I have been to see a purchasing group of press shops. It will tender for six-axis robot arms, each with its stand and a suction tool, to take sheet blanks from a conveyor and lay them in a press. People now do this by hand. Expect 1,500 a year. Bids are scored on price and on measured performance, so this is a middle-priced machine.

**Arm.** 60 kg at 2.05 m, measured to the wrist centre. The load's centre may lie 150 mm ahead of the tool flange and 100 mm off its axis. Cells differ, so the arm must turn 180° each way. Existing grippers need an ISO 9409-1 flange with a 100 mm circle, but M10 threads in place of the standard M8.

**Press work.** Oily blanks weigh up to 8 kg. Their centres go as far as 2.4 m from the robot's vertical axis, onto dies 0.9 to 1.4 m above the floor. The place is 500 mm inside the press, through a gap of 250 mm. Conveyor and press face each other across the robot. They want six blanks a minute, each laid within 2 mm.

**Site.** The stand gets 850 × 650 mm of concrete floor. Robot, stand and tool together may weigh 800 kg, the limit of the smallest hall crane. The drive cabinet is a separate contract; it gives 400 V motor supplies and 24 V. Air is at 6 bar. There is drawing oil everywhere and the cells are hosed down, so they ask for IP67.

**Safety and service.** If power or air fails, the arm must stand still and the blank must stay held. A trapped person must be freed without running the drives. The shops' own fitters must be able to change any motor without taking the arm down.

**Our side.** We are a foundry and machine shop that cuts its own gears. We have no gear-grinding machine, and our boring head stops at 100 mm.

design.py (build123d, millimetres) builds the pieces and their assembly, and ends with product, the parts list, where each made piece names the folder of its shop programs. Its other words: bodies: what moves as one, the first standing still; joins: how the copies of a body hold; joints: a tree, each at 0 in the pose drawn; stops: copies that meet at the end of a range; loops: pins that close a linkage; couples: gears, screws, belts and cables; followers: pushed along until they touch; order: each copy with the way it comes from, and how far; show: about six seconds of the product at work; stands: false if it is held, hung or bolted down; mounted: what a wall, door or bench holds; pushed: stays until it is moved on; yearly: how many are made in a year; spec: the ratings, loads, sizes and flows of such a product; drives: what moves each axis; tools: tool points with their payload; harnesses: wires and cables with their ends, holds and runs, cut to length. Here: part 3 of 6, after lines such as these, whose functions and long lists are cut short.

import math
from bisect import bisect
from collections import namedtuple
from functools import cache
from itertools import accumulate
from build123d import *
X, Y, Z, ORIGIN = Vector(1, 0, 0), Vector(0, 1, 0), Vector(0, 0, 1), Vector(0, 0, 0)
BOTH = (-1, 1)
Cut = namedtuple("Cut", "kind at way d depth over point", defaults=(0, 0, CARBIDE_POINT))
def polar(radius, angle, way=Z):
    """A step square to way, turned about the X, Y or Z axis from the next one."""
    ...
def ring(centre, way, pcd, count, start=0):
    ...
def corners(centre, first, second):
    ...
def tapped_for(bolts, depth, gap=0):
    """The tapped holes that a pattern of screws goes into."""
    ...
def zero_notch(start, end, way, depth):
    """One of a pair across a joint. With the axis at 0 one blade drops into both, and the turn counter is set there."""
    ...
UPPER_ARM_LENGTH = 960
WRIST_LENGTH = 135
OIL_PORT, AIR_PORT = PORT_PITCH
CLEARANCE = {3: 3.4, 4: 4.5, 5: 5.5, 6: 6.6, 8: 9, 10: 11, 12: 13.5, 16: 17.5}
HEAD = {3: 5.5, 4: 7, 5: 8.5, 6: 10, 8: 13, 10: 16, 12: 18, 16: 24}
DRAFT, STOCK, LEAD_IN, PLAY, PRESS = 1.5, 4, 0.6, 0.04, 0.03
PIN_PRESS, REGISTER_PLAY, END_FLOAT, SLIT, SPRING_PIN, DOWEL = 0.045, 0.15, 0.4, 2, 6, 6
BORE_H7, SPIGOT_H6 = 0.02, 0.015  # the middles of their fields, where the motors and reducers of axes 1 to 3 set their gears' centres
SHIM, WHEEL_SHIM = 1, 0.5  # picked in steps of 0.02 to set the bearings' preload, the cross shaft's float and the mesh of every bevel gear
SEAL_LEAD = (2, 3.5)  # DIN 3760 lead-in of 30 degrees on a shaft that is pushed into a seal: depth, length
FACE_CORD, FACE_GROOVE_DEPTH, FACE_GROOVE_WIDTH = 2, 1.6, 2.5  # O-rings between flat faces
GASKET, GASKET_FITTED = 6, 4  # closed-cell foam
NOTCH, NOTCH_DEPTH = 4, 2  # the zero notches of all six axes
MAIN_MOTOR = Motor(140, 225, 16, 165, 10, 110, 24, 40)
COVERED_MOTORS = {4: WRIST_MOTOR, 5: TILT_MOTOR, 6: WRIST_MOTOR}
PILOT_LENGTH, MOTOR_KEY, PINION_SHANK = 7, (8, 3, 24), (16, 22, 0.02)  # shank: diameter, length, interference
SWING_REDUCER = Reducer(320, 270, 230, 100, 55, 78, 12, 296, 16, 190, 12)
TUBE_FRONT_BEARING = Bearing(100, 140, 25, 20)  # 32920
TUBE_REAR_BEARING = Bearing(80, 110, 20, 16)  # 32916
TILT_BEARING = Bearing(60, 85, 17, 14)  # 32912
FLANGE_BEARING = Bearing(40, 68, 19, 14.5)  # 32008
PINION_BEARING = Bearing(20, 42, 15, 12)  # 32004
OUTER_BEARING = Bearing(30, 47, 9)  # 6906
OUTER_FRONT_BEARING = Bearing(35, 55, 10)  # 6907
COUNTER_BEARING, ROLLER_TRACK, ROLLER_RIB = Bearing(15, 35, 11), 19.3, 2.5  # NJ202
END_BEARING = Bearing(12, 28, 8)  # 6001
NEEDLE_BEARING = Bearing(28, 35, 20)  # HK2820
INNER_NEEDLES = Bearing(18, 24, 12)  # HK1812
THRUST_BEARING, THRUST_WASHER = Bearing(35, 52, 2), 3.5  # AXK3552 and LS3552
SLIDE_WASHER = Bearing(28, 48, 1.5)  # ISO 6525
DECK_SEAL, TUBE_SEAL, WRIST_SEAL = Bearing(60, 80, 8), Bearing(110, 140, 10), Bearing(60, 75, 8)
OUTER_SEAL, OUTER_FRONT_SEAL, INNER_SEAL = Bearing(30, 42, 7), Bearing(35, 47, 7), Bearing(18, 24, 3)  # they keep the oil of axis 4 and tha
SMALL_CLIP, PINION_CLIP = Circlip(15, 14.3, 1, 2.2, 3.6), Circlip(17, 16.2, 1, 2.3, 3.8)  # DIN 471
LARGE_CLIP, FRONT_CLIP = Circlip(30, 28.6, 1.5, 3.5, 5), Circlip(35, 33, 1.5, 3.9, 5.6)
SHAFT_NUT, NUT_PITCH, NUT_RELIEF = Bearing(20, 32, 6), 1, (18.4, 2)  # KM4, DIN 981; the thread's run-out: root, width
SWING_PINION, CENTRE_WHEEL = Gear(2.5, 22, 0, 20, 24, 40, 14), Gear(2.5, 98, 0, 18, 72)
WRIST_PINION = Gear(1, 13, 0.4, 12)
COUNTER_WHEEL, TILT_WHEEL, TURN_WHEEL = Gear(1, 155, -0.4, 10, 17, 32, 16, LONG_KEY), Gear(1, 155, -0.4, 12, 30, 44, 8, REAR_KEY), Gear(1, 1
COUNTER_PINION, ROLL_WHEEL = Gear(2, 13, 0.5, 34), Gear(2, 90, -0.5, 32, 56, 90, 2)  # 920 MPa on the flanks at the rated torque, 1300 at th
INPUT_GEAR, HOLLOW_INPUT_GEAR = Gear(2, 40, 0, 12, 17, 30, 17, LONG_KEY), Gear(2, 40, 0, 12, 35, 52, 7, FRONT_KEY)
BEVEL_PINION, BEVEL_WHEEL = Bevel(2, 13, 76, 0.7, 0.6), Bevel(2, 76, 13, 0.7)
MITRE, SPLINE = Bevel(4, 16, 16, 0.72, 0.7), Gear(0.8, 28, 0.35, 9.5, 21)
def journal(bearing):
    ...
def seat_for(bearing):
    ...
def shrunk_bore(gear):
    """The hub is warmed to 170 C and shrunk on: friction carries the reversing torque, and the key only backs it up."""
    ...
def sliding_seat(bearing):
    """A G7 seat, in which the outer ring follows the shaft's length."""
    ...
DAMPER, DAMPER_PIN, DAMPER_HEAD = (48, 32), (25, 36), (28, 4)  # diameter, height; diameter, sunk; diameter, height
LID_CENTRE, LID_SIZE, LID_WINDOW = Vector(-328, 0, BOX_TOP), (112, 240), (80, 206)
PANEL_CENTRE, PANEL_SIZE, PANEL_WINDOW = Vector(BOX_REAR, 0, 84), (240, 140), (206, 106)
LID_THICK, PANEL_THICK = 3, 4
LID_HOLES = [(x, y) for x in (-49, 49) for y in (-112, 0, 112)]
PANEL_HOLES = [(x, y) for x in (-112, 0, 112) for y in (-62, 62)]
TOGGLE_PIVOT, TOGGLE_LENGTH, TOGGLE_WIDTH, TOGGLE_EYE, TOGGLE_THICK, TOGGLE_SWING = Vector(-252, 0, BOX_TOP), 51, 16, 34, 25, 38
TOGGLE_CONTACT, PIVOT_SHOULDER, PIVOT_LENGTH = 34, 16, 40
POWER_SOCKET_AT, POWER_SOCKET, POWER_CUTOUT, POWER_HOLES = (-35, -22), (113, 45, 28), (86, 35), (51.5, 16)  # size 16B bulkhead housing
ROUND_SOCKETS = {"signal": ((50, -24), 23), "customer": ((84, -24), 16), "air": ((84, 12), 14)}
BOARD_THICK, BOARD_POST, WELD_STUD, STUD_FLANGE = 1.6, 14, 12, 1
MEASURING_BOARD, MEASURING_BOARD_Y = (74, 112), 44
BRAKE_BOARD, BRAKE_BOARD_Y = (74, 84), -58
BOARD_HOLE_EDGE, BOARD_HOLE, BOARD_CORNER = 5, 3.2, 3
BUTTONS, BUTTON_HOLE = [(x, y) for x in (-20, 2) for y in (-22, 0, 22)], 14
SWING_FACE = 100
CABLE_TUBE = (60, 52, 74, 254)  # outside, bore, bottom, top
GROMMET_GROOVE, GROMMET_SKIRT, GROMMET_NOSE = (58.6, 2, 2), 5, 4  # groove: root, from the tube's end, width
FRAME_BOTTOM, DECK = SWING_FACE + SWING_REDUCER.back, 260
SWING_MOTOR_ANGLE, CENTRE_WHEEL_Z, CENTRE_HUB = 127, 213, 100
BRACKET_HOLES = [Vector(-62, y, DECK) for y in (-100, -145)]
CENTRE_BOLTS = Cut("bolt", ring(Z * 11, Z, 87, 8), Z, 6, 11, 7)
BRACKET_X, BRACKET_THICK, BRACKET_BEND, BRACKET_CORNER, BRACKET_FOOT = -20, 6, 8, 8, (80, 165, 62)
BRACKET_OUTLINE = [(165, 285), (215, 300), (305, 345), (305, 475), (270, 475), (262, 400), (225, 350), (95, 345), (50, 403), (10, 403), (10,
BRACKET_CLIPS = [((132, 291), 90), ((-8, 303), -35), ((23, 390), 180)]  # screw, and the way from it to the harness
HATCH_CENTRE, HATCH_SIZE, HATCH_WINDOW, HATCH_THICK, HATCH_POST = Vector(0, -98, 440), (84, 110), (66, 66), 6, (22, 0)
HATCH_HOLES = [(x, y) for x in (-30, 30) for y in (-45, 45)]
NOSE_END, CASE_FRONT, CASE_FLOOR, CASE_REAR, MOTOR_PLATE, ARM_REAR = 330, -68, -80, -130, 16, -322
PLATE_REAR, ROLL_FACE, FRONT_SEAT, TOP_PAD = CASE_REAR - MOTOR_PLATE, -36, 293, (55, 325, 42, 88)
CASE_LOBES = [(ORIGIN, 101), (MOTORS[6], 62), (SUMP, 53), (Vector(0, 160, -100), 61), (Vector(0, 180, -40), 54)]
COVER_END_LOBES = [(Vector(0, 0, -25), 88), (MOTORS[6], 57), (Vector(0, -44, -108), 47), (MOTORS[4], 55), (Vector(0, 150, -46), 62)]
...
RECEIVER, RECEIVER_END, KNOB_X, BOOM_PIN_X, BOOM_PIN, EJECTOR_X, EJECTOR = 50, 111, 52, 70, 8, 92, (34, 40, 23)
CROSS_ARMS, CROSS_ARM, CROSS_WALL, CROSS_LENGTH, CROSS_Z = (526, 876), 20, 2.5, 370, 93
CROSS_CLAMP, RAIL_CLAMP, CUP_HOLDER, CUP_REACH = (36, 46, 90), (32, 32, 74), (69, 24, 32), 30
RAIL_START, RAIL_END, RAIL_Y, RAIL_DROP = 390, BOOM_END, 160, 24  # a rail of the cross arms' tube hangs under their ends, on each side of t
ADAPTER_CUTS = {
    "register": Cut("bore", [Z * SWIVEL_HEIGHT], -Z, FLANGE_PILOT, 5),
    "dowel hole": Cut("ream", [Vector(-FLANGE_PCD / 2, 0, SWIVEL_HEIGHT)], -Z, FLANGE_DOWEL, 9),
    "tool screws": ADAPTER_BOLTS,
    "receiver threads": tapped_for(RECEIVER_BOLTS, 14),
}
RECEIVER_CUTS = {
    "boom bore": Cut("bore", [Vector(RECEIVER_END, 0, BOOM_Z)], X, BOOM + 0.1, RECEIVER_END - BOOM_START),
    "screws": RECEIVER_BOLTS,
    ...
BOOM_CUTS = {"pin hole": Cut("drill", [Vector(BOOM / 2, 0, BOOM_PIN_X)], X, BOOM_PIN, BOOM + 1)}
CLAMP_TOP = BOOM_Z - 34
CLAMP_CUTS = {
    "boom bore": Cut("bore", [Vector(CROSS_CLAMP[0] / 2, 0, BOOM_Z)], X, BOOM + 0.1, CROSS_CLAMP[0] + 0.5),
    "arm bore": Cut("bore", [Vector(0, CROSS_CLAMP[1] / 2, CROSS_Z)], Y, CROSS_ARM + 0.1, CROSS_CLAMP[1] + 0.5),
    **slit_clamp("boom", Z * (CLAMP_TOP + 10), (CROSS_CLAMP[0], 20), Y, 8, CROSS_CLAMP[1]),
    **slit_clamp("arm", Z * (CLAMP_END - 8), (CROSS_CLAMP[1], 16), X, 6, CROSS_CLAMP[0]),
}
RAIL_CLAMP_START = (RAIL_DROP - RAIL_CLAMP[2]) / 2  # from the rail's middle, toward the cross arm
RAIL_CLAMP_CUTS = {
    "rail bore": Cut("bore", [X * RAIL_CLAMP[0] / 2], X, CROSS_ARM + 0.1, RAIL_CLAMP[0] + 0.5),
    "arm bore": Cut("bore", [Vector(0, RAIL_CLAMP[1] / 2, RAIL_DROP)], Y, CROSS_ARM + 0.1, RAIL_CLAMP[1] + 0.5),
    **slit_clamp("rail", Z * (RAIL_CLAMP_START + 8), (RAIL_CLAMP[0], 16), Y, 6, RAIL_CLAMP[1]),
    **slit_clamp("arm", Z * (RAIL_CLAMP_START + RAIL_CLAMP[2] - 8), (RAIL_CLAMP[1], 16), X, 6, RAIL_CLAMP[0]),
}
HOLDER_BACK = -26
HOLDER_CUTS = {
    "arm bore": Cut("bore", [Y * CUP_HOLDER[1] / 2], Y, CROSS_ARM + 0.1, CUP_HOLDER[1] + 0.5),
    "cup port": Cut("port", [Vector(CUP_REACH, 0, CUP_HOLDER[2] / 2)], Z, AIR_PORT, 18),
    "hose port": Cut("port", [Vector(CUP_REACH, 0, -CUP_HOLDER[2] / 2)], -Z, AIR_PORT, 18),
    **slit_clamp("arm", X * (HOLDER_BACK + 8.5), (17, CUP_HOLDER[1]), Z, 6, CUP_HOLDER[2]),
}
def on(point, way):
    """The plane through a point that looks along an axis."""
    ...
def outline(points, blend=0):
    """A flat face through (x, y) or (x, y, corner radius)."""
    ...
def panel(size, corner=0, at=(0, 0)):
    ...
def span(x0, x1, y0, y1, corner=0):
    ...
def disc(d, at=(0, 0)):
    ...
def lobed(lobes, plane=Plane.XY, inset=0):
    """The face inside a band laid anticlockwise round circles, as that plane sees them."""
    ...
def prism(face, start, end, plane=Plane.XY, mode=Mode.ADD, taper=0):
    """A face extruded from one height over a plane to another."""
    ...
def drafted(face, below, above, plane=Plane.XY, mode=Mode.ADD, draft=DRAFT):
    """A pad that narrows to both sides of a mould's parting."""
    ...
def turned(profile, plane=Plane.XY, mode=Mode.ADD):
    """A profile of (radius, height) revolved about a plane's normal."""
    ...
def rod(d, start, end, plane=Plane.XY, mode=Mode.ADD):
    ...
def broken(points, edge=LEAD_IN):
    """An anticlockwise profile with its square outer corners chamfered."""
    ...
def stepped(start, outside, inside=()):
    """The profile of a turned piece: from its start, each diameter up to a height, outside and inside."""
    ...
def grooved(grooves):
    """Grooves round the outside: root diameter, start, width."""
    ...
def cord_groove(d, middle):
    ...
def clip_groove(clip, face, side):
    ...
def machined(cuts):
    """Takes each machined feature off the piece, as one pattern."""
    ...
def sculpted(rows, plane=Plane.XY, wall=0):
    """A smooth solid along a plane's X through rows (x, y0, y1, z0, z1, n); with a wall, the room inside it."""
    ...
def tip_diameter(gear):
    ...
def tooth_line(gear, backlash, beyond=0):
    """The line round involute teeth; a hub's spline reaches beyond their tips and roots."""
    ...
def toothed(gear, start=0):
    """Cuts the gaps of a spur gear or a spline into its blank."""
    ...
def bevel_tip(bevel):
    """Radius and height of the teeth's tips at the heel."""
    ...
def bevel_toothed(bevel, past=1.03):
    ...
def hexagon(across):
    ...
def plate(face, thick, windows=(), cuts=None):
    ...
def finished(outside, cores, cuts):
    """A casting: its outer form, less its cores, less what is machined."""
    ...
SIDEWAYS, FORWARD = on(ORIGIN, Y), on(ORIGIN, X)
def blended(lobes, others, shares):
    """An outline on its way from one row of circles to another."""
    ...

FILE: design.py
@cache
def forearm_outside():
    rear, inner, outer, top = WRIST_LUG
    with BuildPart() as forearm:
        add(sculpted(FOREARM_ROWS))
        for s in BOTH:
            with BuildPart() as lug:
                drafted(span(rear - 2, WRIST_JOINT + 10, s * inner, s * outer), -top, top)
                fillet([e for e in lug.edges().filter_by(Axis.X) if abs(e.center().Z) > 1], 10)
        drafted(span(500, WRIST_JOINT + 5, -150, 150), -90, 90, mode=Mode.INTERSECT)
        turned(FOREARM_BARREL, FORWARD)
        for p, way in HOSE_BOSSES.values():
            turned([(0, -22), (18, -22), (14, 3), (0, 3)], on(p, way))
        turned([(0, -8), (13, -8), (11, 2), (0, 2)], on(FILLER, Z))
    return forearm.part


def chamber(radius):
    return lobed([(Y * s * PINION_OFFSET, radius) for s in BOTH], FORWARD)


@cache
def forearm_core():
    with BuildPart() as core:
        add(sculpted(FOREARM_ROWS[:-1], wall=7))
        split(bisect_by=FORWARD.offset(BEARING_WALL), keep=Keep.BOTTOM)
        turned(FOREARM_ROOM, FORWARD)
        for p, way in HOSE_BOSSES.values():
            rod(14, -19, 0, on(p, way), Mode.SUBTRACT)
        rod(41, BEARING_WALL - 5, CHAMBER_FLOOR + 5, FORWARD)
        prism(chamber(CHAMBER_RADIUS), CHAMBER_FLOOR + 3, WRIST_JOINT + 50, FORWARD)
    return core.part


def make_forearm():
    return finished(forearm_outside(), [forearm_core()], FOREARM_CUTS) - wrist_groove()


def wrist_groove():
    width, depth = FACE_GROOVE_WIDTH, FACE_GROOVE_DEPTH
    with BuildPart() as groove:
        prism(chamber(WRIST_CORD_RADIUS + width / 2), WRIST_JOINT - depth, WRIST_JOINT, FORWARD)
        prism(chamber(WRIST_CORD_RADIUS - width / 2), WRIST_JOINT - depth, WRIST_JOINT, FORWARD, Mode.SUBTRACT)
    return groove.part


@cache
def fork_outside():
    with BuildPart() as fork:
        add(sculpted(BRIDGE_ROWS))
        crotch = outline([(CROTCH, 0), (CROTCH - 70 * CROTCH_SLOPE, 70), (0, 70), (0, -70), (CROTCH - 70 * CROTCH_SLOPE, -70)])
        prism(crotch, -CHEEK_INNER - 1, CHEEK_INNER + 1, SIDEWAYS, Mode.SUBTRACT)
        with BuildPart(mode=Mode.PRIVATE) as cheek:
            loft([SIDEWAYS.offset(y) * lobed([(ORIGIN, radius), (X * (FORK_REAR - 12), tail)], SIDEWAYS) for y, radius, tail in CHEEK_ROWS])
        add([cheek.part, cheek.part.mirror(Plane.XZ)])
        for s in BOTH:
            turned(PINION_BOSS, on(Y * s * PINION_OFFSET, -X))
        front, half, reach = FORK_PADS
        drafted(span(FORK_REAR - 14, front, -half, half, 7), -reach, reach, SIDEWAYS)
        drafted(span(FORK_REAR - 6, 120, -120, 120), -140, 140, SIDEWAYS, Mode.INTERSECT)
        for s in BOTH:
            turned(CHEEK_ROOM, on(ORIGIN, Y * s), Mode.SUBTRACT)
    return fork.part


def make_wrist_fork():
    return finished(fork_outside(), [], FORK_CUTS)


@cache
def tilt_outside():
    with BuildPart() as housing:
        half = TILT_HALF + 3
        collar, step = TILT_COLLAR
        side = [(TILT_RADIUS - 1.5, step, 2), (collar + 0.7, step + 1, 2), (collar, half, 5), (0, half)]
        turned([*[(r, -y, *blend) for r, y, *blend in side[::-1]], (TILT_RADIUS, 0), *side], SIDEWAYS)
        turned([(0, 0), (NOSE_RADIUS, 0), (NOSE_RADIUS, TILT_FRONT + 3), (0, TILT_FRONT + 7)], FORWARD)
    return housing.part


@cache
def tilt_core():
    with BuildPart() as core:
        turned([(0, -90), (14, -90), (15, -41), (46, -41, 10), (48, 0), (46, 41, 10), (15, 41), (14, 90), (0, 90)], SIDEWAYS)
        turned([(0, 0), (37, 0), (37, 115), (0, 118)], FORWARD)
    return core.part


def make_tilt_housing():
    return finished(tilt_outside(), [tilt_core()], TILT_CUTS)


# ---- Covers, brackets, boards and stops ----
def holes(points, d):
    return [disc(d, p) for p in points]


def board_holes(size, y=0):
    return [(a * (size[0] / 2 - BOARD_HOLE_EDGE), y + b * (size[1] / 2 - BOARD_HOLE_EDGE)) for a in BOTH for b in BOTH]


BOARD_POSTS = board_holes(MEASURING_BOARD, MEASURING_BOARD_Y) + board_holes(BRAKE_BOARD, BRAKE_BOARD_Y)
LID_BUTTONS = [(x, BRAKE_BOARD_Y + y) for x, y in BUTTONS]
GUARD_AT, GUARD_WINDOW, GUARD_RIM, GUARD_THICK = [sum(v) / len(LID_BUTTONS) for v in zip(*LID_BUTTONS)], (46, 68), 8, 6
PANEL_CUTS = {"socket threads": Cut("tap", corners((*POWER_SOCKET_AT, PANEL_THICK), X * POWER_HOLES[0], Y * POWER_HOLES[1]), Z, 4, PANEL_THICK + 2)}
HATCH_CUTS = {"post thread": Cut("tap", [Vector(*HATCH_POST, HATCH_THICK)], Z, 6, HATCH_THICK + 2)}
SHELF_CUTS = {
    "valve threads": Cut("tap", [Vector(*p, SHELF_THICK) for p in VALVE_HOLES], Z, 5, SHELF_THICK + 2),
    "clip threads": Cut("tap", [Vector(*p, SHELF_THICK) for p in (SHELF_CLIP, SHELF_POST)], Z, 6, SHELF_THICK + 2),
}
BRACKET_CUTS = {"clip threads": Cut("tap", [Vector(*p, 0) for p, _ in BRACKET_CLIPS], -Z, 6, BRACKET_THICK + 2)}


def lid_blank():
    return panel(LID_SIZE, 8), holes(LID_HOLES, CLEARANCE[5]) + holes(LID_BUTTONS, BUTTON_HOLE)


def panel_blank():
    return panel(PANEL_SIZE, 8), holes(PANEL_HOLES, CLEARANCE[5]) + [panel(POWER_CUTOUT, 2, POWER_SOCKET_AT)] + [disc(d + 0.3, p) for p, d in ROUND_SOCKETS.values()]


def hatch_blank():
    return panel(HATCH_SIZE, 8), holes(HATCH_HOLES, CLEARANCE[6])


def shelf_blank():
    return span(*SHELF[:2], -SHELF[2], SHELF[2], 12), holes([(p.X, p.Y) for p in HOUSING_CUTS["equipment threads"].at], CLEARANCE[8])


def make_base_lid():
    face, windows = lid_blank()
    return plate(face, LID_THICK, windows)


def make_connector_plate():
    face, windows = panel_blank()
    return plate(face, PANEL_THICK, windows, PANEL_CUTS)


def make_harness_hatch():
    face, windows = hatch_blank()
    return plate(face, HATCH_THICK, windows, HATCH_CUTS)


def make_valve_shelf():
    face, windows = shelf_blank()
    return plate(face, SHELF_THICK, windows, SHELF_CUTS)


def guard_blank():
    return panel([size + 2 * GUARD_RIM for size in GUARD_WINDOW], 2 * GUARD_RIM), [panel(GUARD_WINDOW, GUARD_RIM)]


def make_button_guard():  # it keeps a foot or a dropped tool off the brake release buttons
    face, windows = guard_blank()
    return plate(face, GUARD_THICK, windows)


def make_cover_gasket():
    return plate(lobed(CASE_LOBES, FORWARD, 0.5), GASKET, [lobed(CASE_LOBES, FORWARD, 7.5)])


def make_measuring_board():
    return plate(panel(MEASURING_BOARD, BOARD_CORNER), BOARD_THICK, holes(board_holes(MEASURING_BOARD), BOARD_HOLE))


def make_brake_board():
    return plate(panel(BRAKE_BOARD, BOARD_CORNER), BOARD_THICK, holes(board_holes(BRAKE_BOARD), BOARD_HOLE))


def make_cable_bracket():
    inner, outer, foot = BRACKET_FOOT
    bend = BRACKET_BEND + BRACKET_THICK
    with BuildPart() as bracket:
        prism(outline([(inner, DECK + bend, 0), (outer, DECK + bend, 0), *BRACKET_OUTLINE], BRACKET_CORNER), 0, BRACKET_THICK)
        revolve(Plane.XZ.offset(-DECK - bend) * span(inner, outer, 0, BRACKET_THICK), Axis((0, DECK + bend, bend), -X), 90)
        prism(span(inner, outer, DECK, DECK + BRACKET_THICK), bend, foot)
        machined({"screw holes": Cut("bolt", [Vector(-p.Y, DECK + BRACKET_THICK, BRACKET_X - p.X) for p in BRACKET_HOLES], Y, 10, BRACKET_THICK), **BRACKET_CUTS})
    return bracket.part


TOGGLE_CUTS = {"pivot hole": Cut("ream", [Z * TOGGLE_THICK], Z, PIVOT_SHOULDER, TOGGLE_THICK + 1)}
DAMPER_PIN_PROFILE = broken([(0, -DAMPER_PIN[1]), *[((DAMPER_PIN[0] + PIN_PRESS) / 2, z) for z in (-DAMPER_PIN[1], DAMPER[1])], *[(DAMPER_HEAD[0] / 2, DAMPER[1] + z) for z in (0, 1)],
                             *[(r, DAMPER[1] + DAMPER_HEAD[1]) for r in (DAMPER_PIN[0] / 2 - 0.5, 0)]])
CABLE_TUBE_PROFILE = stepped(CABLE_TUBE[2], [(CABLE_TUBE[0] - PLAY, CABLE_TUBE[2] + GROMMET_SKIRT + 1), (CABLE_TUBE[0] + 2 * PRESS, SWING_FACE), (CABLE_TUBE[0] - PLAY, CABLE_TUBE[3])],
                             [(CABLE_TUBE[1], CABLE_TUBE[3])])
CABLE_TUBE_GROOVES = [(GROMMET_GROOVE[0], start, GROMMET_GROOVE[2]) for start in (CABLE_TUBE[2] + GROMMET_GROOVE[1], CABLE_TUBE[3] - sum(GROMMET_GROOVE[1:]))]
POST_LENGTH, POST_STUD, POST_THREAD = PLATE_REAR - ARM_REAR - COVER_WALL, 10, 14
POST_CORNERS = POST + 2.2
POST_PROFILE, POST_RELIEF = stepped(-POST_STUD, [(6, 0), (POST_CORNERS, POST_LENGTH)]), (4.6, -2, 2)
POST_CUTS = {"cover thread": Cut("tap", [Z * POST_LENGTH], Z, 6, POST_THREAD)}


def toggle_outline():
    with BuildSketch() as lever:
        Circle(TOGGLE_EYE / 2)
        with Locations((TOGGLE_LENGTH / 2, 0)):
            SlotCenterToCenter(TOGGLE_LENGTH, TOGGLE_WIDTH)
        fillet([v for v in lever.vertices() if 0 < v.X < TOGGLE_EYE / 2 and abs(v.Y) > 1], 5)
    return lever.face()


def make_stop_toggle():
    return plate(toggle_outline(), TOGGLE_THICK, cuts=TOGGLE_CUTS)


def make_cable_tube():
    with BuildPart() as tube:
        turned(CABLE_TUBE_PROFILE)
        grooved(CABLE_TUBE_GROOVES)
    return tube.part


def make_tube_grommet():
    seat, bore, (root, start, width) = (CABLE_TUBE[0] - PLAY) / 2, CABLE_TUBE[1] / 2, GROMMET_GROOVE
    bead = [(seat, -start), (root / 2 + 0.1, -start - 0.2), (root / 2 + 0.1, -start - width / 2), (seat, -start - width)]
    with BuildPart() as grommet:
        turned([(seat, -GROMMET_SKIRT), (seat + 2, -GROMMET_SKIRT), (seat + 1.8, GROMMET_NOSE, 1), (bore + 0.1, GROMMET_NOSE, 3), (bore, 0), (seat, 0), *bead])
    return grommet.part


def make_damper_pin():
    with BuildPart() as pin:
        turned(DAMPER_PIN_PROFILE)
    return pin.part


def make_damper():  # a polyurethane sleeve of 95 Shore A that is pushed over its pin's head
    with BuildPart() as damper:
        rod(DAMPER[0], 0, DAMPER[1])
        Hole(DAMPER_PIN[0] / 2)
    return damper.part


def make_motor_plate():
    with BuildPart() as wall:
        prism(lobed(CASE_LOBES, FORWARD), PLATE_REAR, CASE_REAR, FORWARD)
        machined(PLATE_CUTS)
    return wall.part


def cover_form(inset):
    """It starts 2 mm inside the motor plate's edge, and draws in ever faster to its rounded end."""
    rim, start, end = [(p, r - COVER_INSET) for p, r in CASE_LOBES], PLATE_REAR - GASKET_FITTED, ARM_REAR + COVER_BLEND
    with BuildPart() as form:
        blend = [FORWARD.offset(end - p.Y) * lobed(COVER_END_LOBES, FORWARD, COVER_BLEND - p.X) for p in (polar(COVER_BLEND - inset, a) for a in (10, 36, 62, 90))]
        sides = [FORWARD.offset(start + (end - start) * t) * lobed(blended(COVER_END_LOBES, rim, [t * (1 + t) / 2] * len(rim)), FORWARD, inset) for t in (0, 0.5)]
        loft([*sides, blend[0]])
        loft(blend)
    return form.part


COVER_SCREWS = Cut("bolt", [p + X * ARM_REAR for p in COVER_POSTS], -X, 6, COVER_WALL)


def make_rear_cover():
    with BuildPart() as cover:
        add(cover_form(0))
        add(cover_form(COVER_WALL), mode=Mode.SUBTRACT)
        machined({"screw holes": COVER_SCREWS})
    return cover.part


def make_cover_post():
    with BuildPart() as post:
        prism(hexagon(POST), -POST_STUD, POST_LENGTH)
        turned(POST_PROFILE, mode=Mode.INTERSECT)
        grooved([POST_RELIEF])
        machined(POST_CUTS)
    return post.part


# ---- Gears and shafts ----
def gear_profile(gear, *recess):
    length = gear.width + gear.hub_length
    return stepped(0, [(tip_diameter(gear), gear.width)] + [(gear.hub, length)] * bool(gear.hub), [*recess, (shrunk_bore(gear) if gear.key else gear.bore + PLAY / 2, length)])


def keyed_gear(gear):
    with BuildPart() as wheel:
        turned(gear_profile(gear))
        prism(span(0, gear.bore / 2 + gear.key.in_hub, -gear.key.width / 2, gear.key.width / 2), 0, gear.width + gear.hub_length, mode=Mode.SUBTRACT)
        toothed(gear)
    return wheel.part


def make_counter_wheel():
    return keyed_gear(COUNTER_WHEEL)


def make_tilt_wheel():
    return keyed_gear(TILT_WHEEL)


def make_turn_wheel():
    return keyed_gear(TURN_WHEEL)


def make_input_gear():
    return keyed_gear(INPUT_GEAR)


def make_hollow_input_gear():
    return keyed_gear(HOLLOW_INPUT_GEAR)


def make_centre_wheel():
    with BuildPart() as wheel:
        turned(gear_profile(CENTRE_WHEEL))
        machined({"hub screws": CENTRE_BOLTS})
        toothed(CENTRE_WHEEL)
    return wheel.part


ROLL_WHEEL_PROFILE = gear_profile(ROLL_WHEEL, (ROLL_RIM, ROLL_WEB))


def make_roll_wheel():
    with BuildPart() as wheel:
        turned(ROLL_WHEEL_PROFILE)
        machined({"tube screws": ROLL_BOLTS, "pin holes": ROLL_PINS})
        toothed(ROLL_WHEEL)
    return wheel.part


SWING_PINION_Z, SWING_PINION_LENGTH = CENTRE_WHEEL_Z - 1, SWING_PINION.width + SWING_PINION.hub_length
SWING_PINION_SEAT = DECK - MAIN_MOTOR.reach - SWING_PINION_Z - 0.5
SWING_PINION_PROFILE = stepped(0, [(tip_diameter(SWING_PINION), SWING_PINION.width), (SWING_PINION.hub, SWING_PINION_LENGTH)],
                               [(33, SWING_PINION_SEAT), (SWING_PINION.bore + PLAY / 2, SWING_PINION_LENGTH)])
MOTOR_KEYWAY = MAIN_MOTOR.shaft / 2 + MOTOR_KEY[1] + 0.3


def make_swing_pinion():
    with BuildPart() as pinion:
        turned(SWING_PINION_PROFILE)
        prism(span(0, MOTOR_KEYWAY, -MOTOR_KEY[0] / 2, MOTOR_KEY[0] / 2), 0, SWING_PINION_LENGTH, mode=Mode.SUBTRACT)
        toothed(SWING_PINION)
    return pinion.part


def motor_pinion_profile(axis):
    """The shank keeps its diameter as far as the hob's run-out."""
    shank, start, tip = (PINION_SHANK[0] + PINION_SHANK[2]) / 2, PINION_TEETH[axis], tip_diameter(WRIST_PINION) / 2
    end = start + WRIST_PINION.width
    return [(0, -PINION_SHANK[1]), (shank - LEAD_IN, -PINION_SHANK[1]), (shank, LEAD_IN - PINION_SHANK[1]), (shank, start - 2 * HOB_RUN_OUT), (PINION_NECK / 2, start - HOB_RUN_OUT),
            (PINION_NECK / 2, start), (tip, start), (tip, end - LEAD_IN), (tip - LEAD_IN, end), (0, end)]


def motor_pinion(axis):
    with BuildPart() as pinion:
        turned(motor_pinion_profile(axis))
        toothed(WRIST_PINION, PINION_TEETH[axis])
    return pinion.part


def make_roll_pinion():
    return motor_pinion(4)


def make_tilt_pinion():
    return motor_pinion(5)


def make_turn_pinion():
    return motor_pinion(6)


def keyseats(keys):
    """Keyseats toward +X, each by its key, the diameter that it sits in, and its middle."""
    return {f"keyseat {k}": Cut("slot", [Vector(d / 2 - key.sunk, 0, z + s * (key.length - key.width) / 2) for s in BOTH], X, key.width, 0, key.sunk + 1) for k, (key, d, z) in enumerate(keys, 1)}


def key_of(gear, face, side=1):
    """The key in the middle of a hub that starts at this face."""
    return gear.key, gear.bore, face + side * hub_span(gear) / 2


def nut_relief(start):
    return NUT_RELIEF[0], start, NUT_RELIEF[1]


def hub_span(gear):
    return gear.width + gear.hub_length


# A shaft: its profile, its circlips as (kind, face, side), and its keys.
Shaft = namedtuple("Shaft", "profile clips keys")
JOURNAL_END, END_SHOULDER = CASE_REAR - END_BEARING.width, 15.5
COUNTER_TEETH_X = ROLL_FACE - 1 - COUNTER_PINION.width
COUNTERSHAFT = Shaft(
    stepped(JOURNAL_END, [(journal(END_BEARING), CASE_REAR), (END_SHOULDER, CASE_REAR + 5), (COUNTER_WHEEL.bore, COUNTER_WHEEL_X), (COUNTER_SHAFT, COUNTER_TEETH_X),
                          (tip_diameter(COUNTER_PINION), ROLL_FACE - 1), (COUNTER_SHAFT, ROLL_FACE), (journal(COUNTER_BEARING), ROLL_FACE + COUNTER_BEARING.width)]),
    [(PINION_CLIP, COUNTER_WHEEL_X - hub_span(COUNTER_WHEEL), -1)], [key_of(COUNTER_WHEEL, COUNTER_WHEEL_X, -1)])
OUTER_REAR_SEAT, OUTER_FRONT_SEAT = ROLL_FACE - TUBE_SPIGOT, CHAMBER_FLOOR - OUTER_FRONT_BEARING.width
OUTER_ENDS, HOLLOW_GEAR_FACE = (TILT_WHEEL_X - 4, TURN_GEAR_X - 1), TILT_GEAR_X + HOLLOW_INPUT_GEAR.width
OUTER_SEALS = (OUTER_REAR_SEAT + OUTER_BEARING.width + OUTER_SEAL.width + 1, OUTER_FRONT_SEAT - OUTER_FRONT_SEAL.width - 1)
INNER_NEEDLES_X = OUTER_ENDS[1] - 1 - INNER_NEEDLES.width  # with the end bearing in the fork, it straddles the inner shaft's gear
INNER_SEALS = (OUTER_ENDS[0] + LEAD_IN + INNER_SEAL.width, INNER_NEEDLES_X - INNER_SEAL.width)

OUTER_DRIVE = Shaft(
    stepped(OUTER_ENDS[0], [(TILT_WHEEL.bore, OUTER_REAR_SEAT - 1), (journal(OUTER_BEARING), OUTER_SEALS[0] + 1), (OUTER_SHAFT, OUTER_SEALS[1] - 1),
                            (journal(OUTER_FRONT_BEARING), CHAMBER_FLOOR), (HOLLOW_INPUT_GEAR.bore, OUTER_ENDS[1])],
            [(INNER_SEAL.outside, INNER_SEALS[0]), (OUTER_BORE, INNER_SEALS[1]), (seat_for(INNER_NEEDLES), OUTER_ENDS[1])]),
    [(LARGE_CLIP, OUTER_REAR_SEAT, -1), (LARGE_CLIP, TILT_WHEEL_X + hub_span(TILT_WHEEL), 1), (LARGE_CLIP, TILT_WHEEL_X, -1), (FRONT_CLIP, HOLLOW_GEAR_FACE, 1)],
    [key_of(TILT_WHEEL, TILT_WHEEL_X), key_of(HOLLOW_INPUT_GEAR, HOLLOW_GEAR_FACE, -1)])
INNER_DRIVE = Shaft(
    stepped(JOURNAL_END, [(journal(END_BEARING), CASE_REAR), (TURN_WHEEL.bore, TURN_WHEEL_X), (INNER_SHAFT, TURN_GEAR_X), (INPUT_GEAR.bore, INNER_FRONT), (journal(END_BEARING), INNER_FRONT + END_BEARING.width)]),
    [(SMALL_CLIP, TURN_WHEEL_X - hub_span(TURN_WHEEL), -1), (PINION_CLIP, TURN_GEAR_X + hub_span(INPUT_GEAR), 1)],
    [key_of(TURN_WHEEL, TURN_WHEEL_X, -1), key_of(INPUT_GEAR, TURN_GEAR_X)])
# The pinion runs in two taper roller bearings, back to back and drawn up by a nut; a shim behind its teeth sets its depth.
PINION_NUT, PINION_STEP, PINION_TAIL = PINION_CUPS[1] + PINION_BEARING.width, UPPER_ARM_LENGTH - TURN_GEAR_X - INPUT_GEAR.width, UPPER_ARM_LENGTH - TILT_GEAR_X
PINION_TIP, PINION_HEEL = bevel_tip(BEVEL_PINION)
PINION_RELIEF = nut_relief(PINION_NUT - 3)
PINION_SHAFT = Shaft(
    broken([(0, PINION_HEEL * BEVEL_PINION.toe), (PINION_TIP * BEVEL_PINION.toe, PINION_HEEL * BEVEL_PINION.toe), (PINION_TIP, PINION_HEEL), (PINION_TIP, PINION_HEAD),
            *[(d / 2, z) for d, *ends in ((journal(PINION_BEARING), PINION_HEAD, PINION_NUT - 2), (SHAFT_NUT.bore, PINION_NUT - 1, PINION_STEP), (INPUT_GEAR.bore, PINION_STEP, PINION_TAIL + 3)) for z in ends],
            (0, PINION_TAIL + 3)]),
    [(PINION_CLIP, PINION_TAIL, 1)], [key_of(INPUT_GEAR, PINION_STEP)])


def keyed_shaft(shaft):
    turned(shaft.profile)
    grooved([clip_groove(*clip) for clip in shaft.clips])
    machined(keyseats(shaft.keys))


def make_countershaft():
    with BuildPart() as shaft:
        keyed_shaft(COUNTERSHAFT)
        toothed(COUNTER_PINION, COUNTER_TEETH_X)
    return shaft.part


def make_outer_drive_shaft():
    with BuildPart() as shaft:
        keyed_shaft(OUTER_DRIVE)
    return shaft.part


def make_inner_drive_shaft():
    with BuildPart() as shaft:
        keyed_shaft(INNER_DRIVE)
    return shaft.part


def make_bevel_pinion():
    with BuildPart() as pinion:
        keyed_shaft(PINION_SHAFT)
        grooved([PINION_RELIEF])
        bevel_toothed(BEVEL_PINION)
    return pinion.part


WHEEL_TIP, WHEEL_HEEL = bevel_tip(BEVEL_WHEEL)
WHEEL_FACE = WHEEL_SEAT - PINION_OFFSET
BEVEL_WHEEL_PROFILE = broken([(WHEEL_BORE / 2, WHEEL_FACE), (37, WHEEL_FACE), (WHEEL_TIP * BEVEL_WHEEL.toe - 1, 14), (WHEEL_TIP * BEVEL_WHEEL.toe - 1, WHEEL_HEEL * BEVEL_WHEEL.toe),
                              (WHEEL_TIP * BEVEL_WHEEL.toe, WHEEL_HEEL * BEVEL_WHEEL.toe), (WHEEL_TIP, WHEEL_HEEL), (WHEEL_TIP, 21), (70, 21), (56, WHEEL_FACE + WHEEL_WEB), (WHEEL_BORE / 2, WHEEL_FACE + WHEEL_WEB)])
MITRE_TIP, MITRE_HEEL = bevel_tip(MITRE)
MITRE_HUB, MITRE_TURN = THRUST_BEARING.bore - PLAY, 180 / MITRE.teeth
MITRE_PROFILE = broken([(SPLINE.bore / 2, MITRE_FRONT), (MITRE_TIP * MITRE_FRONT / MITRE_HEEL, MITRE_FRONT), (MITRE_TIP, MITRE_HEEL), (MITRE_TIP + MITRE_HEEL - MITRE_BACK, MITRE_BACK),
                        (MITRE_HUB / 2, MITRE_BACK), (MITRE_HUB / 2, MITRE_END), (SPLINE.bore / 2, MITRE_END)])


def make_bevel_wheel():
    with BuildPart() as wheel:
        turned(BEVEL_WHEEL_PROFILE)
        machined({"hub screws": WHEEL_BOLTS, "pin holes": WHEEL_PINS})
        bevel_toothed(BEVEL_WHEEL)
    return wheel.part


def shim_blank():
    return disc(TILT_BEARING.bore), [disc(WHEEL_BORE + 0.4), *holes([(p.X, p.Y) for p in WHEEL_BOLTS.at + WHEEL_PINS.at], CLEARANCE[6])]


def make_wheel_shim():
    face, windows = shim_blank()
    return plate(face, WHEEL_SHIM, windows)


def hub_spline():
    return Rot(0, 0, MITRE_TURN) * Face(tooth_line(SPLINE, SPLINE_PRESS, 0.1))


def make_mitre_gear():
    with BuildPart() as gear:
        turned(MITRE_PROFILE)
        extrude(Plane.XY.offset(MITRE_FRONT) * hub_spline(), MITRE_END - MITRE_FRONT, Z, mode=Mode.SUBTRACT)
        bevel_toothed(MITRE)
    return gear.part


TUBE_END, TUBE_SHOULDER = FOREARM_REAR + 4, FRONT_SEAT + TUBE_FRONT_BEARING.width
TUBE_BORE, TUBE_SEAT_FLOOR = 40, OUTER_REAR_SEAT + OUTER_BEARING.width + END_FLOAT
TUBE_PROFILE = broken([(d / 2, z) for d, z in (
    (ROLL_WHEEL.bore, OUTER_REAR_SEAT), (ROLL_WHEEL.bore, ROLL_FACE), (journal(TUBE_REAR_BEARING), ROLL_FACE), (journal(TUBE_REAR_BEARING), 235), (journal(TUBE_FRONT_BEARING), 285),
    (journal(TUBE_FRONT_BEARING), TUBE_SHOULDER), (TUBE_SEAL.bore, TUBE_SHOULDER), (TUBE_SEAL.bore, TUBE_FLANGE), (2 * TUBE_RADIUS, TUBE_FLANGE), (2 * TUBE_RADIUS, FOREARM_REAR),
    (FOREARM_PILOT - PLAY, FOREARM_REAR), (FOREARM_PILOT - PLAY, TUBE_END), (TUBE_BORE, TUBE_END), (TUBE_BORE, OUTER_SEALS[0]), (OUTER_SEAL.outside, OUTER_SEALS[0]),
    (OUTER_SEAL.outside, TUBE_SEAT_FLOOR), (sliding_seat(OUTER_BEARING), TUBE_SEAT_FLOOR), (sliding_seat(OUTER_BEARING), OUTER_REAR_SEAT))])
TUBE_CUTS = {
    "forearm screws": FOREARM_BOLTS._replace(at=[FORWARD.to_local_coords(p) for p in FOREARM_BOLTS.at], way=-Z),
    "wheel threads": Cut("tap", [Vector(p.X, p.Y, ROLL_FACE) for p in ROLL_BOLTS.at], -Z, 6, 12),
    "pin holes": Cut("drill", [Vector(p.X, p.Y, ROLL_FACE) for p in ROLL_PINS.at], -Z, SPRING_PIN, 10),
    "axis 4 notch": zero_notch(*[Vector(0, TUBE_RADIUS + r, FOREARM_REAR) for r in (0, NOTCH)], Z, 3 * NOTCH_DEPTH),
}


def make_tubular_shaft():
    with BuildPart() as tube:
        turned(TUBE_PROFILE)
        turned(TUBE_ROOM, mode=Mode.SUBTRACT)
        machined(TUBE_CUTS)
    return tube.part


# ---- Wrist ----
def trunnion_profile(outside, inside):
    """Its inner end leads into the seal, and in the tilt housing's register squeezes an O-ring."""
    r, (depth, length) = journal(TILT_BEARING) / 2, SEAL_LEAD
    return [(r - depth, TRUNNION_END), (r, TRUNNION_END + length), *stepped(TRUNNION_END, [(2 * r, TRUNNION_SHOULDER), *outside], inside)[2:]]


TRUNNION_RING, TRUNNION_RING_Z = 58.5, TRUNNION_END + 0.75
TRUNNION_PROFILE = trunnion_profile([(TRUNNION_HEAD, HUB_TOP), (WHEEL_BORE - PLAY, WHEEL_SEAT + 5)], [(seat_for(NEEDLE_BEARING), NEEDLE_FLOORS[0]), (30, NEEDLE_FLOORS[0] + 4), (25, WHEEL_SEAT + 5)])
TRUNNION_CUTS = {name: cut._replace(at=[Vector(p.X, p.Y, HUB_TOP) for p in cut.at], depth=cut.depth - WHEEL_WEB + HUB_TOP - TRUNNION_END) for name, cut in (("wheel screws", WHEEL_BOLTS), ("pin holes", WHEEL_PINS))}
SLEEVE_PROFILE = trunnion_profile([(TRUNNION_HEAD, SLEEVE_TOP)], [(seat_for(NEEDLE_BEARING), NEEDLE_FLOORS[1]), (30, SLEEVE_TOP)])
CARTRIDGE_END = CARTRIDGE_BOLTS.at[0].Z
CARTRIDGE_PROFILE = stepped(CARTRIDGE_FRONT, [(CARTRIDGE, -FORK_REAR), (CARTRIDGE_FLANGE[0], CARTRIDGE_END)],
                            [(seat_for(PINION_BEARING), PINION_CUPS[0]), (35, PINION_CUPS[1]), (seat_for(PINION_BEARING), CARTRIDGE_END)])
# The cross shaft's journal clamps the mitre gear against the shaft's own shoulder, between a needle bearing in each trunnion.
# Both of its gears push it to the left, onto the thrust bearing; the slide washer bears only its weight, and a shim behind that sets the float.
SPLINE_TIP, SPLINE_END, MITRE_SHAFT, CROSS_FLOAT = tip_diameter(SPLINE), SPLINE_START + SPLINE.width, NEEDLE_BEARING.bore, 0.1
CROSS_SHAFT_END, CROSS_SHOULDER, CROSS_JOURNAL_END = 12, SLEEVE_TOP + SLIDE_WASHER.width + CROSS_FLOAT + WHEEL_SHIM, -NEEDLE_FLOORS[0] - 1
CROSS_SHAFT_NECK = (SPLINE_SEAT, SPLINE_END, MITRE_END - SPLINE_END)  # the gear's seat, and the hob's run-out
CROSS_SHAFT_PROFILE = stepped(CROSS_SHAFT_END, [(SPLINE_SEAT, SPLINE_START), (SPLINE_TIP, MITRE_END), (MITRE_SHAFT, CROSS_SHOULDER), (TILT_BEARING.bore, HUB_TOP), (WHEEL_BORE - PLAY, WHEEL_SEAT + 5)])
CROSS_SHAFT_CUTS = {"gear thread": Cut("tap", [Z * CROSS_SHAFT_END], -Z, 10, 20), "wheel threads": Cut("tap", TRUNNION_CUTS["wheel screws"].at, Z, 6, 10),
                    "pin holes": TRUNNION_CUTS["pin holes"]._replace(depth=9)}
CROSS_JOURNAL_PROFILE = stepped(CROSS_JOURNAL_END, [(MITRE_SHAFT, MITRE_FRONT - 5), (35, MITRE_FRONT)], [(CLEARANCE[10], CROSS_SHAFT_END - 1), (SPLINE.bore, MITRE_FRONT)])
# The flange shaft's nut clamps gear, shim and disc against the shaft's step, past the bearings; the shim behind the front one sets their preload.
FRONT_CONE, DISC_SEAT = FRONT_CUP + FLANGE_BEARING.width, MITRE_END + 0.3
FLANGE_SHOULDER, FLANGE_TRACK = FRONT_CONE + SHIM, WRIST_SEAL.bore - PLAY / 2
FLANGE_SHAFT_END, FLANGE_SHAFT_RELIEF = MITRE_FRONT - SHAFT_NUT.width - 0.5, (NUT_RELIEF[0], MITRE_FRONT - 0.5, 1.5)
FLANGE_SHAFT_NECK = (SPLINE_SEAT, SPLINE_END, DISC_SEAT - SPLINE_END)
FLANGE_SHAFT_PROFILE = broken([(d / 2, z) for d, z in (
    (0, FLANGE_SHAFT_END), (SHAFT_NUT.bore, FLANGE_SHAFT_END), (SHAFT_NUT.bore, MITRE_FRONT + 1), (SPLINE_SEAT, MITRE_FRONT + 1), (SPLINE_SEAT, SPLINE_START), (SPLINE_TIP, SPLINE_START),
    (SPLINE_TIP, DISC_SEAT), (MITRE_SHAFT - 0.6, DISC_SEAT), (MITRE_SHAFT, DISC_SEAT + 0.3), (MITRE_SHAFT, REAR_CONE), (journal(FLANGE_BEARING), REAR_CONE),
    (journal(FLANGE_BEARING), FLANGE_SHOULDER), (FLANGE_TRACK - 2 * SEAL_LEAD[0], FLANGE_SHOULDER), (FLANGE_TRACK, FLANGE_SHOULDER + SEAL_LEAD[1]), (FLANGE_TRACK, FLANGE_BACK + 3), (0, FLANGE_BACK + 3))])
FLANGE_SHAFT_CUTS = {"flange threads": tapped_for(FLANGE_BOLTS, 11.5), "pin holes": Cut("drill", [p - Z * FLANGE_BOLTS.depth for p in FLANGE_PINS.at], Z, SPRING_PIN, 10)}
SUPPORT_DISC_PROFILE = stepped(MITRE_END + SHIM, [(48, REAR_CONE)], [(MITRE_SHAFT + 0.2, REAR_CONE)])
NOSE_SEAL, NOSE_GROOVE = NOSE_TIP - WRIST_SEAL.width - 1, cord_groove(NOSE_PILOT, TILT_FRONT - 7)
NOSE_PROFILE = stepped(TILT_FRONT - 14, [(NOSE_PILOT - PLAY, TILT_FRONT), (2 * NOSE_RADIUS, NOSE_TIP)],
                       [(seat_for(FLANGE_BEARING), REAR_CONE + FLANGE_BEARING.width), (60, FRONT_CUP), (seat_for(FLANGE_BEARING), NOSE_SEAL), (WRIST_SEAL.outside, NOSE_TIP)])
NOSE_CUTS = {"housing screws": NOSE_BOLTS, "swivel thread": Cut("tap", [Vector(NOSE_RADIUS, 0, SWIVEL_SCREW)], X, 6, 11),
             "axis 5 and 6 notch": zero_notch(*[Z * NOSE_TIP + polar(NOSE_RADIUS + r, 180 - SWIVEL_ANGLE) for r in (0, NOTCH)], Z, 3 * NOTCH_DEPTH)}
FLANGE_PROFILE = stepped(FLANGE_BACK, [(FLANGE, WRIST_LENGTH)], [(WRIST_SEAL.bore, FLANGE_BACK + 3), (24, WRIST_LENGTH - 7), (FLANGE_PILOT, WRIST_LENGTH)])
COVER_INSIDE, COVER_OUTSIDE = [(0, 9), (11, 9, 2), (15, 11.5, 2), (50, 10.5, 30), (71, 0, 3), (71.3, -COVER_SPIGOT)], [(COVER_RADIUS, 0), (COVER_RADIUS - 0.1, 2), (84, 11, 22), (44, COVER_CROWN, 260), (0, COVER_CROWN)]
COVER_SEAT = [(COVER_BORE / 2 - 1, -COVER_SPIGOT), *[((COVER_BORE - REGISTER_PLAY) / 2, z) for z in (1.5 - COVER_SPIGOT, 0)]]
COVER_GROOVE = cord_groove(COVER_BORE, -3.2)
COVER_CUTS = {"fork screws": COVER_BOLTS, "oil port": Cut("port", [Z * COVER_CROWN], Z, OIL_PORT, 16)}


def make_pinion_cartridge():
    with BuildPart() as cartridge:
        turned(CARTRIDGE_PROFILE)
        machined({"fork screws": CARTRIDGE_BOLTS})
    return cartridge.part


def make_trunnion():
    with BuildPart() as trunnion:
        turned(TRUNNION_PROFILE)
        machined(TRUNNION_CUTS)
    return trunnion.part


def make_trunnion_sleeve():
    with BuildPart() as sleeve:
        turned(SLEEVE_PROFILE)
        machined({"housing screws": SLEEVE_BOLTS})
    return sleeve.part


def make_cross_shaft():
    with BuildPart() as shaft:
        turned(CROSS_SHAFT_PROFILE)
        grooved([CROSS_SHAFT_NECK])
        toothed(SPLINE, SPLINE_START)
        machined(CROSS_SHAFT_CUTS)
    return shaft.part


def make_cross_journal():
    with BuildPart() as stub:
        turned(CROSS_JOURNAL_PROFILE)
    return stub.part


def make_flange_shaft():
    with BuildPart() as shaft:
        turned(FLANGE_SHAFT_PROFILE)
        grooved([FLANGE_SHAFT_RELIEF, FLANGE_SHAFT_NECK])
        toothed(SPLINE, SPLINE_START)
        machined(FLANGE_SHAFT_CUTS)
    return shaft.part


def make_support_disc():
    with BuildPart() as washer:
        turned(SUPPORT_DISC_PROFILE)
    return washer.part


def make_wrist_nose():
    with BuildPart() as nose:
        turned(NOSE_PROFILE)
        grooved([NOSE_GROOVE])
        machined(NOSE_CUTS)
    return nose.part


def make_tool_flange():
    with BuildPart() as flange:
        turned(FLANGE_PROFILE)
        machined(FLANGE_CUTS)
    return flange.part


def make_wrist_cover():
    with BuildPart() as cover:
        turned(COVER_INSIDE + COVER_SEAT + COVER_OUTSIDE)
        grooved([COVER_GROOVE])
        machined(COVER_CUTS)
    return cover.part


# ---- Tool ----
def make_tool_adapter():
    root, tip, face, end = WEDGE
    with BuildPart() as adapter:
        turned(stepped(SWIVEL_HEIGHT, [(ADAPTER_DISC, ADAPTER_TOP)]))
        prism(outline([(root, ADAPTER_TOP), (face, ADAPTER_TOP), (face, end), (tip, end)]), -RECEIVER / 2, RECEIVER / 2, Plane.XZ)
        machined(ADAPTER_CUTS)
    return adapter.part


def make_boom_receiver():
    with BuildPart() as receiver:
        prism(panel((RECEIVER, RECEIVER), at=(0, BOOM_Z)), WEDGE[2], RECEIVER_END, FORWARD)
        machined(RECEIVER_CUTS)
    return receiver.part


def make_boom():
    with BuildPart() as boom:
        rod(BOOM, BOOM_START, BOOM_END)
        rod(BOOM - 2 * BOOM_WALL, BOOM_START, BOOM_END, mode=Mode.SUBTRACT)
        machined(BOOM_CUTS)
    return boom.part


def make_cross_arm():
    with BuildPart() as arm:
        Cylinder(CROSS_ARM / 2, CROSS_LENGTH)
        Hole(CROSS_ARM / 2 - CROSS_WALL)
    return arm.part


def make_side_rail():
    with BuildPart() as rail:
        rod(CROSS_ARM, RAIL_START, RAIL_END)
        rod(CROSS_ARM - 2 * CROSS_WALL, RAIL_START, RAIL_END, mode=Mode.SUBTRACT)
    return rail.part


def make_rail_clamp():
    with BuildPart() as clamp:
        prism(panel(RAIL_CLAMP), RAIL_CLAMP_START, RAIL_CLAMP_START + RAIL_CLAMP[2])
        machined(RAIL_CLAMP_CUTS)
    return clamp.part


def make_cross_clamp():
    with BuildPart() as clamp:
        prism(panel(CROSS_CLAMP), CLAMP_TOP, CLAMP_TOP + CROSS_CLAMP[2])
        machined(CLAMP_CUTS)
    return clamp.part


def make_cup_holder():
    length, width, height = CUP_HOLDER
    with BuildPart() as holder:
        prism(panel((width, height)), HOLDER_BACK, HOLDER_BACK + length, FORWARD)
        machined(HOLDER_CUTS)
    return holder.part


# ---- Bought units ----
def motor_sockets(motor):
    """Power and resolver sockets on the side toward +X: mouth, outside, bore."""
    if motor in COVERED_MOTORS.values():
        return [(Vector(motor.square / 2 + 9, 0, z), outside, bore) for z, outside, bore in ((motor.length - 56, (17, 13), (14.2, 10)), (motor.length - 30, (19, 10), (16.3, 7.3)))]
    return [(Vector(motor.square / 2 + 16, y, motor.length - 26), outside, bore) for y, outside, bore in ((-21, 32, 28.4), (21, 19, 15.4))]


SHAFT_THREAD = Cut("tap", [Z * -MAIN_MOTOR.reach], -Z, 8, 19)


def motor_inside(motor):
    """Diameter of the stator, where its room starts and ends, and where the brake ends."""
    return motor.square - 14, motor.flange + 6, round(0.62 * motor.length), round(0.84 * motor.length)


@cache
def motor_housing(motor):
    """The flange lies on z = 0, and the shaft points down."""
    side, (stator, start, _, brake_end) = motor.square, motor_inside(motor)
    square, notch = panel((side, side)) & disc(motor.pcd + 2 * motor.bolt), motor.pcd / math.sqrt(8) - HEAD[motor.bolt] / 2 - 1.5
    with BuildPart() as housing:
        prism(square, 0, motor.length)
        chamfer(housing.edges().group_by(Axis.Z)[-1], side / 40)
        with BuildSketch():
            with PolarLocations(motor.pcd / 2 + 10, 4, 45):
                SlotCenterToCenter(20, HEAD[motor.bolt] + 4)
        extrude(amount=motor.length, mode=Mode.SUBTRACT)
        for angle in (0, 90, 180, 270):  # sunk panels, and the seam of the end cap
            prism(Rot(0, 0, angle) * span(side / 2 - 2, side, -0.6 * notch, 0.6 * notch), start + 6, brake_end - 22, mode=Mode.SUBTRACT)
            prism(Rot(0, 0, angle) * span(side / 2 - 1, side, -side / 2, side / 2), brake_end - 14, brake_end - 12.5, mode=Mode.SUBTRACT)
        prism(square, 0, motor.flange)
        turned(stepped(-PILOT_LENGTH, [(motor.pilot - SPIGOT_H6, 1)]))
        grooved([cord_groove(motor.pilot, -PILOT_LENGTH / 2)])
        machined({"screws": Cut("bolt", ring(Z * motor.flange, Z, motor.pcd, 4, 45), Z, motor.bolt, motor.flange)})
        rod(stator, start, motor.length - 5, mode=Mode.SUBTRACT)
        rod(motor.shaft + 6 + PLAY, -PILOT_LENGTH, start, mode=Mode.SUBTRACT)
        for mouth, outside, bore in motor_sockets(motor):
            form = panel if motor in COVERED_MOTORS.values() else disc
            prism(form(outside), side / 2 - 3 - mouth.X, 0, on(mouth, X))
            prism(form(bore), -8.5 if motor in COVERED_MOTORS.values() else -2, 0, on(mouth, X), Mode.SUBTRACT)
    return housing.part


@cache
def motor_stator(motor):
    d, start, end, _ = motor_inside(motor)
    with BuildPart() as stator:
        turned(stepped(start + 2, [(d - 8, start + 14), (d, end - 14), (d - 8, end - 2)], [(0.62 * d, start + 14), (0.58 * d, end - 14), (0.62 * d, end - 2)]))
    return stator.part


@cache
def motor_rotor(motor):
    d, start, end, brake_end = motor_inside(motor)
    shoulder = -PILOT_LENGTH if motor in COVERED_MOTORS.values() else SWING_PINION_Z + SWING_PINION_LENGTH - DECK
    with BuildPart() as rotor:
        turned(stepped(-motor.reach, [(motor.shaft, shoulder), (motor.shaft + 6, start + PLAY), (motor.shaft + 12, start + 14), (0.58 * d - 1.5, end - 14),
                                      (motor.shaft + 12, end - PLAY), (motor.shaft, brake_end + 2), (16, motor.length - 7)]))
        if motor in COVERED_MOTORS.values():
            rod(PINION_SHANK[0], -motor.reach, PINION_SHANK[1] + 2 - motor.reach, mode=Mode.SUBTRACT)
        else:
            width, height, length = MOTOR_KEY
            prism(span(0, motor.shaft / 2 + height, -width / 2, width / 2), 1 - motor.reach, 1 - motor.reach + length)
            machined({"end thread": SHAFT_THREAD})
    return rotor.part


@cache
def motor_brake(motor):
    d, _, start, end = motor_inside(motor)
    with BuildPart() as brake:
        turned(stepped(start, [(d, start + 8), (d - 22, start + 14), (d - 6, end)], [(motor.shaft + PLAY, end)]))
    return brake.part


@cache
def motor_resolver(motor):
    start = motor_inside(motor)[3]
    with BuildPart() as resolver:
        turned(stepped(start, [(52, start + 4), (46, start + 17)], [(30, start + 3), (17, start + 17)]))
    return resolver.part


def reducer_waist(reducer):
    return [(reducer.output, reducer.length * 0.36), (reducer.output - 20, reducer.length * 0.72), (reducer.output, reducer.length - 2)]


@cache
def reducer_case(reducer):
    """The pin ring with the outer races of the main bearings; the output face lies on z = 0."""
    (wide, first), (narrow, second), _ = reducer_waist(reducer)
    with BuildPart() as case:
        turned(stepped(8, [(reducer.body, reducer.front), (reducer.flange, reducer.back), (reducer.body - SPIGOT_H6, reducer.length)],
                       [(wide + PLAY, first + PLAY), (narrow + PLAY, second - PLAY), (wide + PLAY, reducer.length)]))
        grooved([cord_groove(reducer.body, reducer.back + 8)])
        machined({"screws": case_bolts(reducer)})
    return case.part


def case_bolts(reducer):
    return Cut("bolt", ring(Z * (reducer.front + reducer.sunk), Z, reducer.case_pcd, reducer.case_bolts), -Z, reducer.bolt, reducer.back - reducer.front - reducer.sunk, reducer.sunk)


def output_threads(reducer):
    return Cut("tap", ring(ORIGIN, Z, reducer.output_pcd, reducer.output_bolts), -Z, reducer.bolt, 2 * reducer.bolt)


@cache
def reducer_output(reducer):
    """The carrier with its cranks and cycloid discs."""
    bore = 80 if reducer == SWING_REDUCER else 40
    with BuildPart() as carrier:
        turned(stepped(0, [(d - PLAY, z) for d, z in reducer_waist(reducer)]))
        turned(stepped(0 if reducer == SWING_REDUCER else 12, [(bore + PLAY, 30 - PLAY), (bore + 12, 40 + PLAY), (bore + PLAY, reducer.length)]), mode=Mode.SUBTRACT)
        machined({"threads": output_threads(reducer)})
    return carrier.part


@cache
def reducer_input(reducer, motor_face):
    end = motor_face - MAIN_MOTOR.reach + MOTOR_KEY[2] + 1.5
    with BuildPart() as gear:
        turned(stepped(14, [(40, 30), (50, 40), (40, end)]))
        rod(MAIN_MOTOR.shaft, motor_face - MAIN_MOTOR.reach - 1, end, mode=Mode.SUBTRACT)
        prism(span(0, MOTOR_KEYWAY, -MOTOR_KEY[0] / 2, MOTOR_KEY[0] / 2), motor_face - MAIN_MOTOR.reach - 1, end, mode=Mode.SUBTRACT)
    return gear.part


CENTRE_THREADS = Cut("tap", [Vector(p.X, p.Y, CENTRE_WHEEL_Z - SWING_FACE) for p in CENTRE_BOLTS.at], Z, 6, 12)
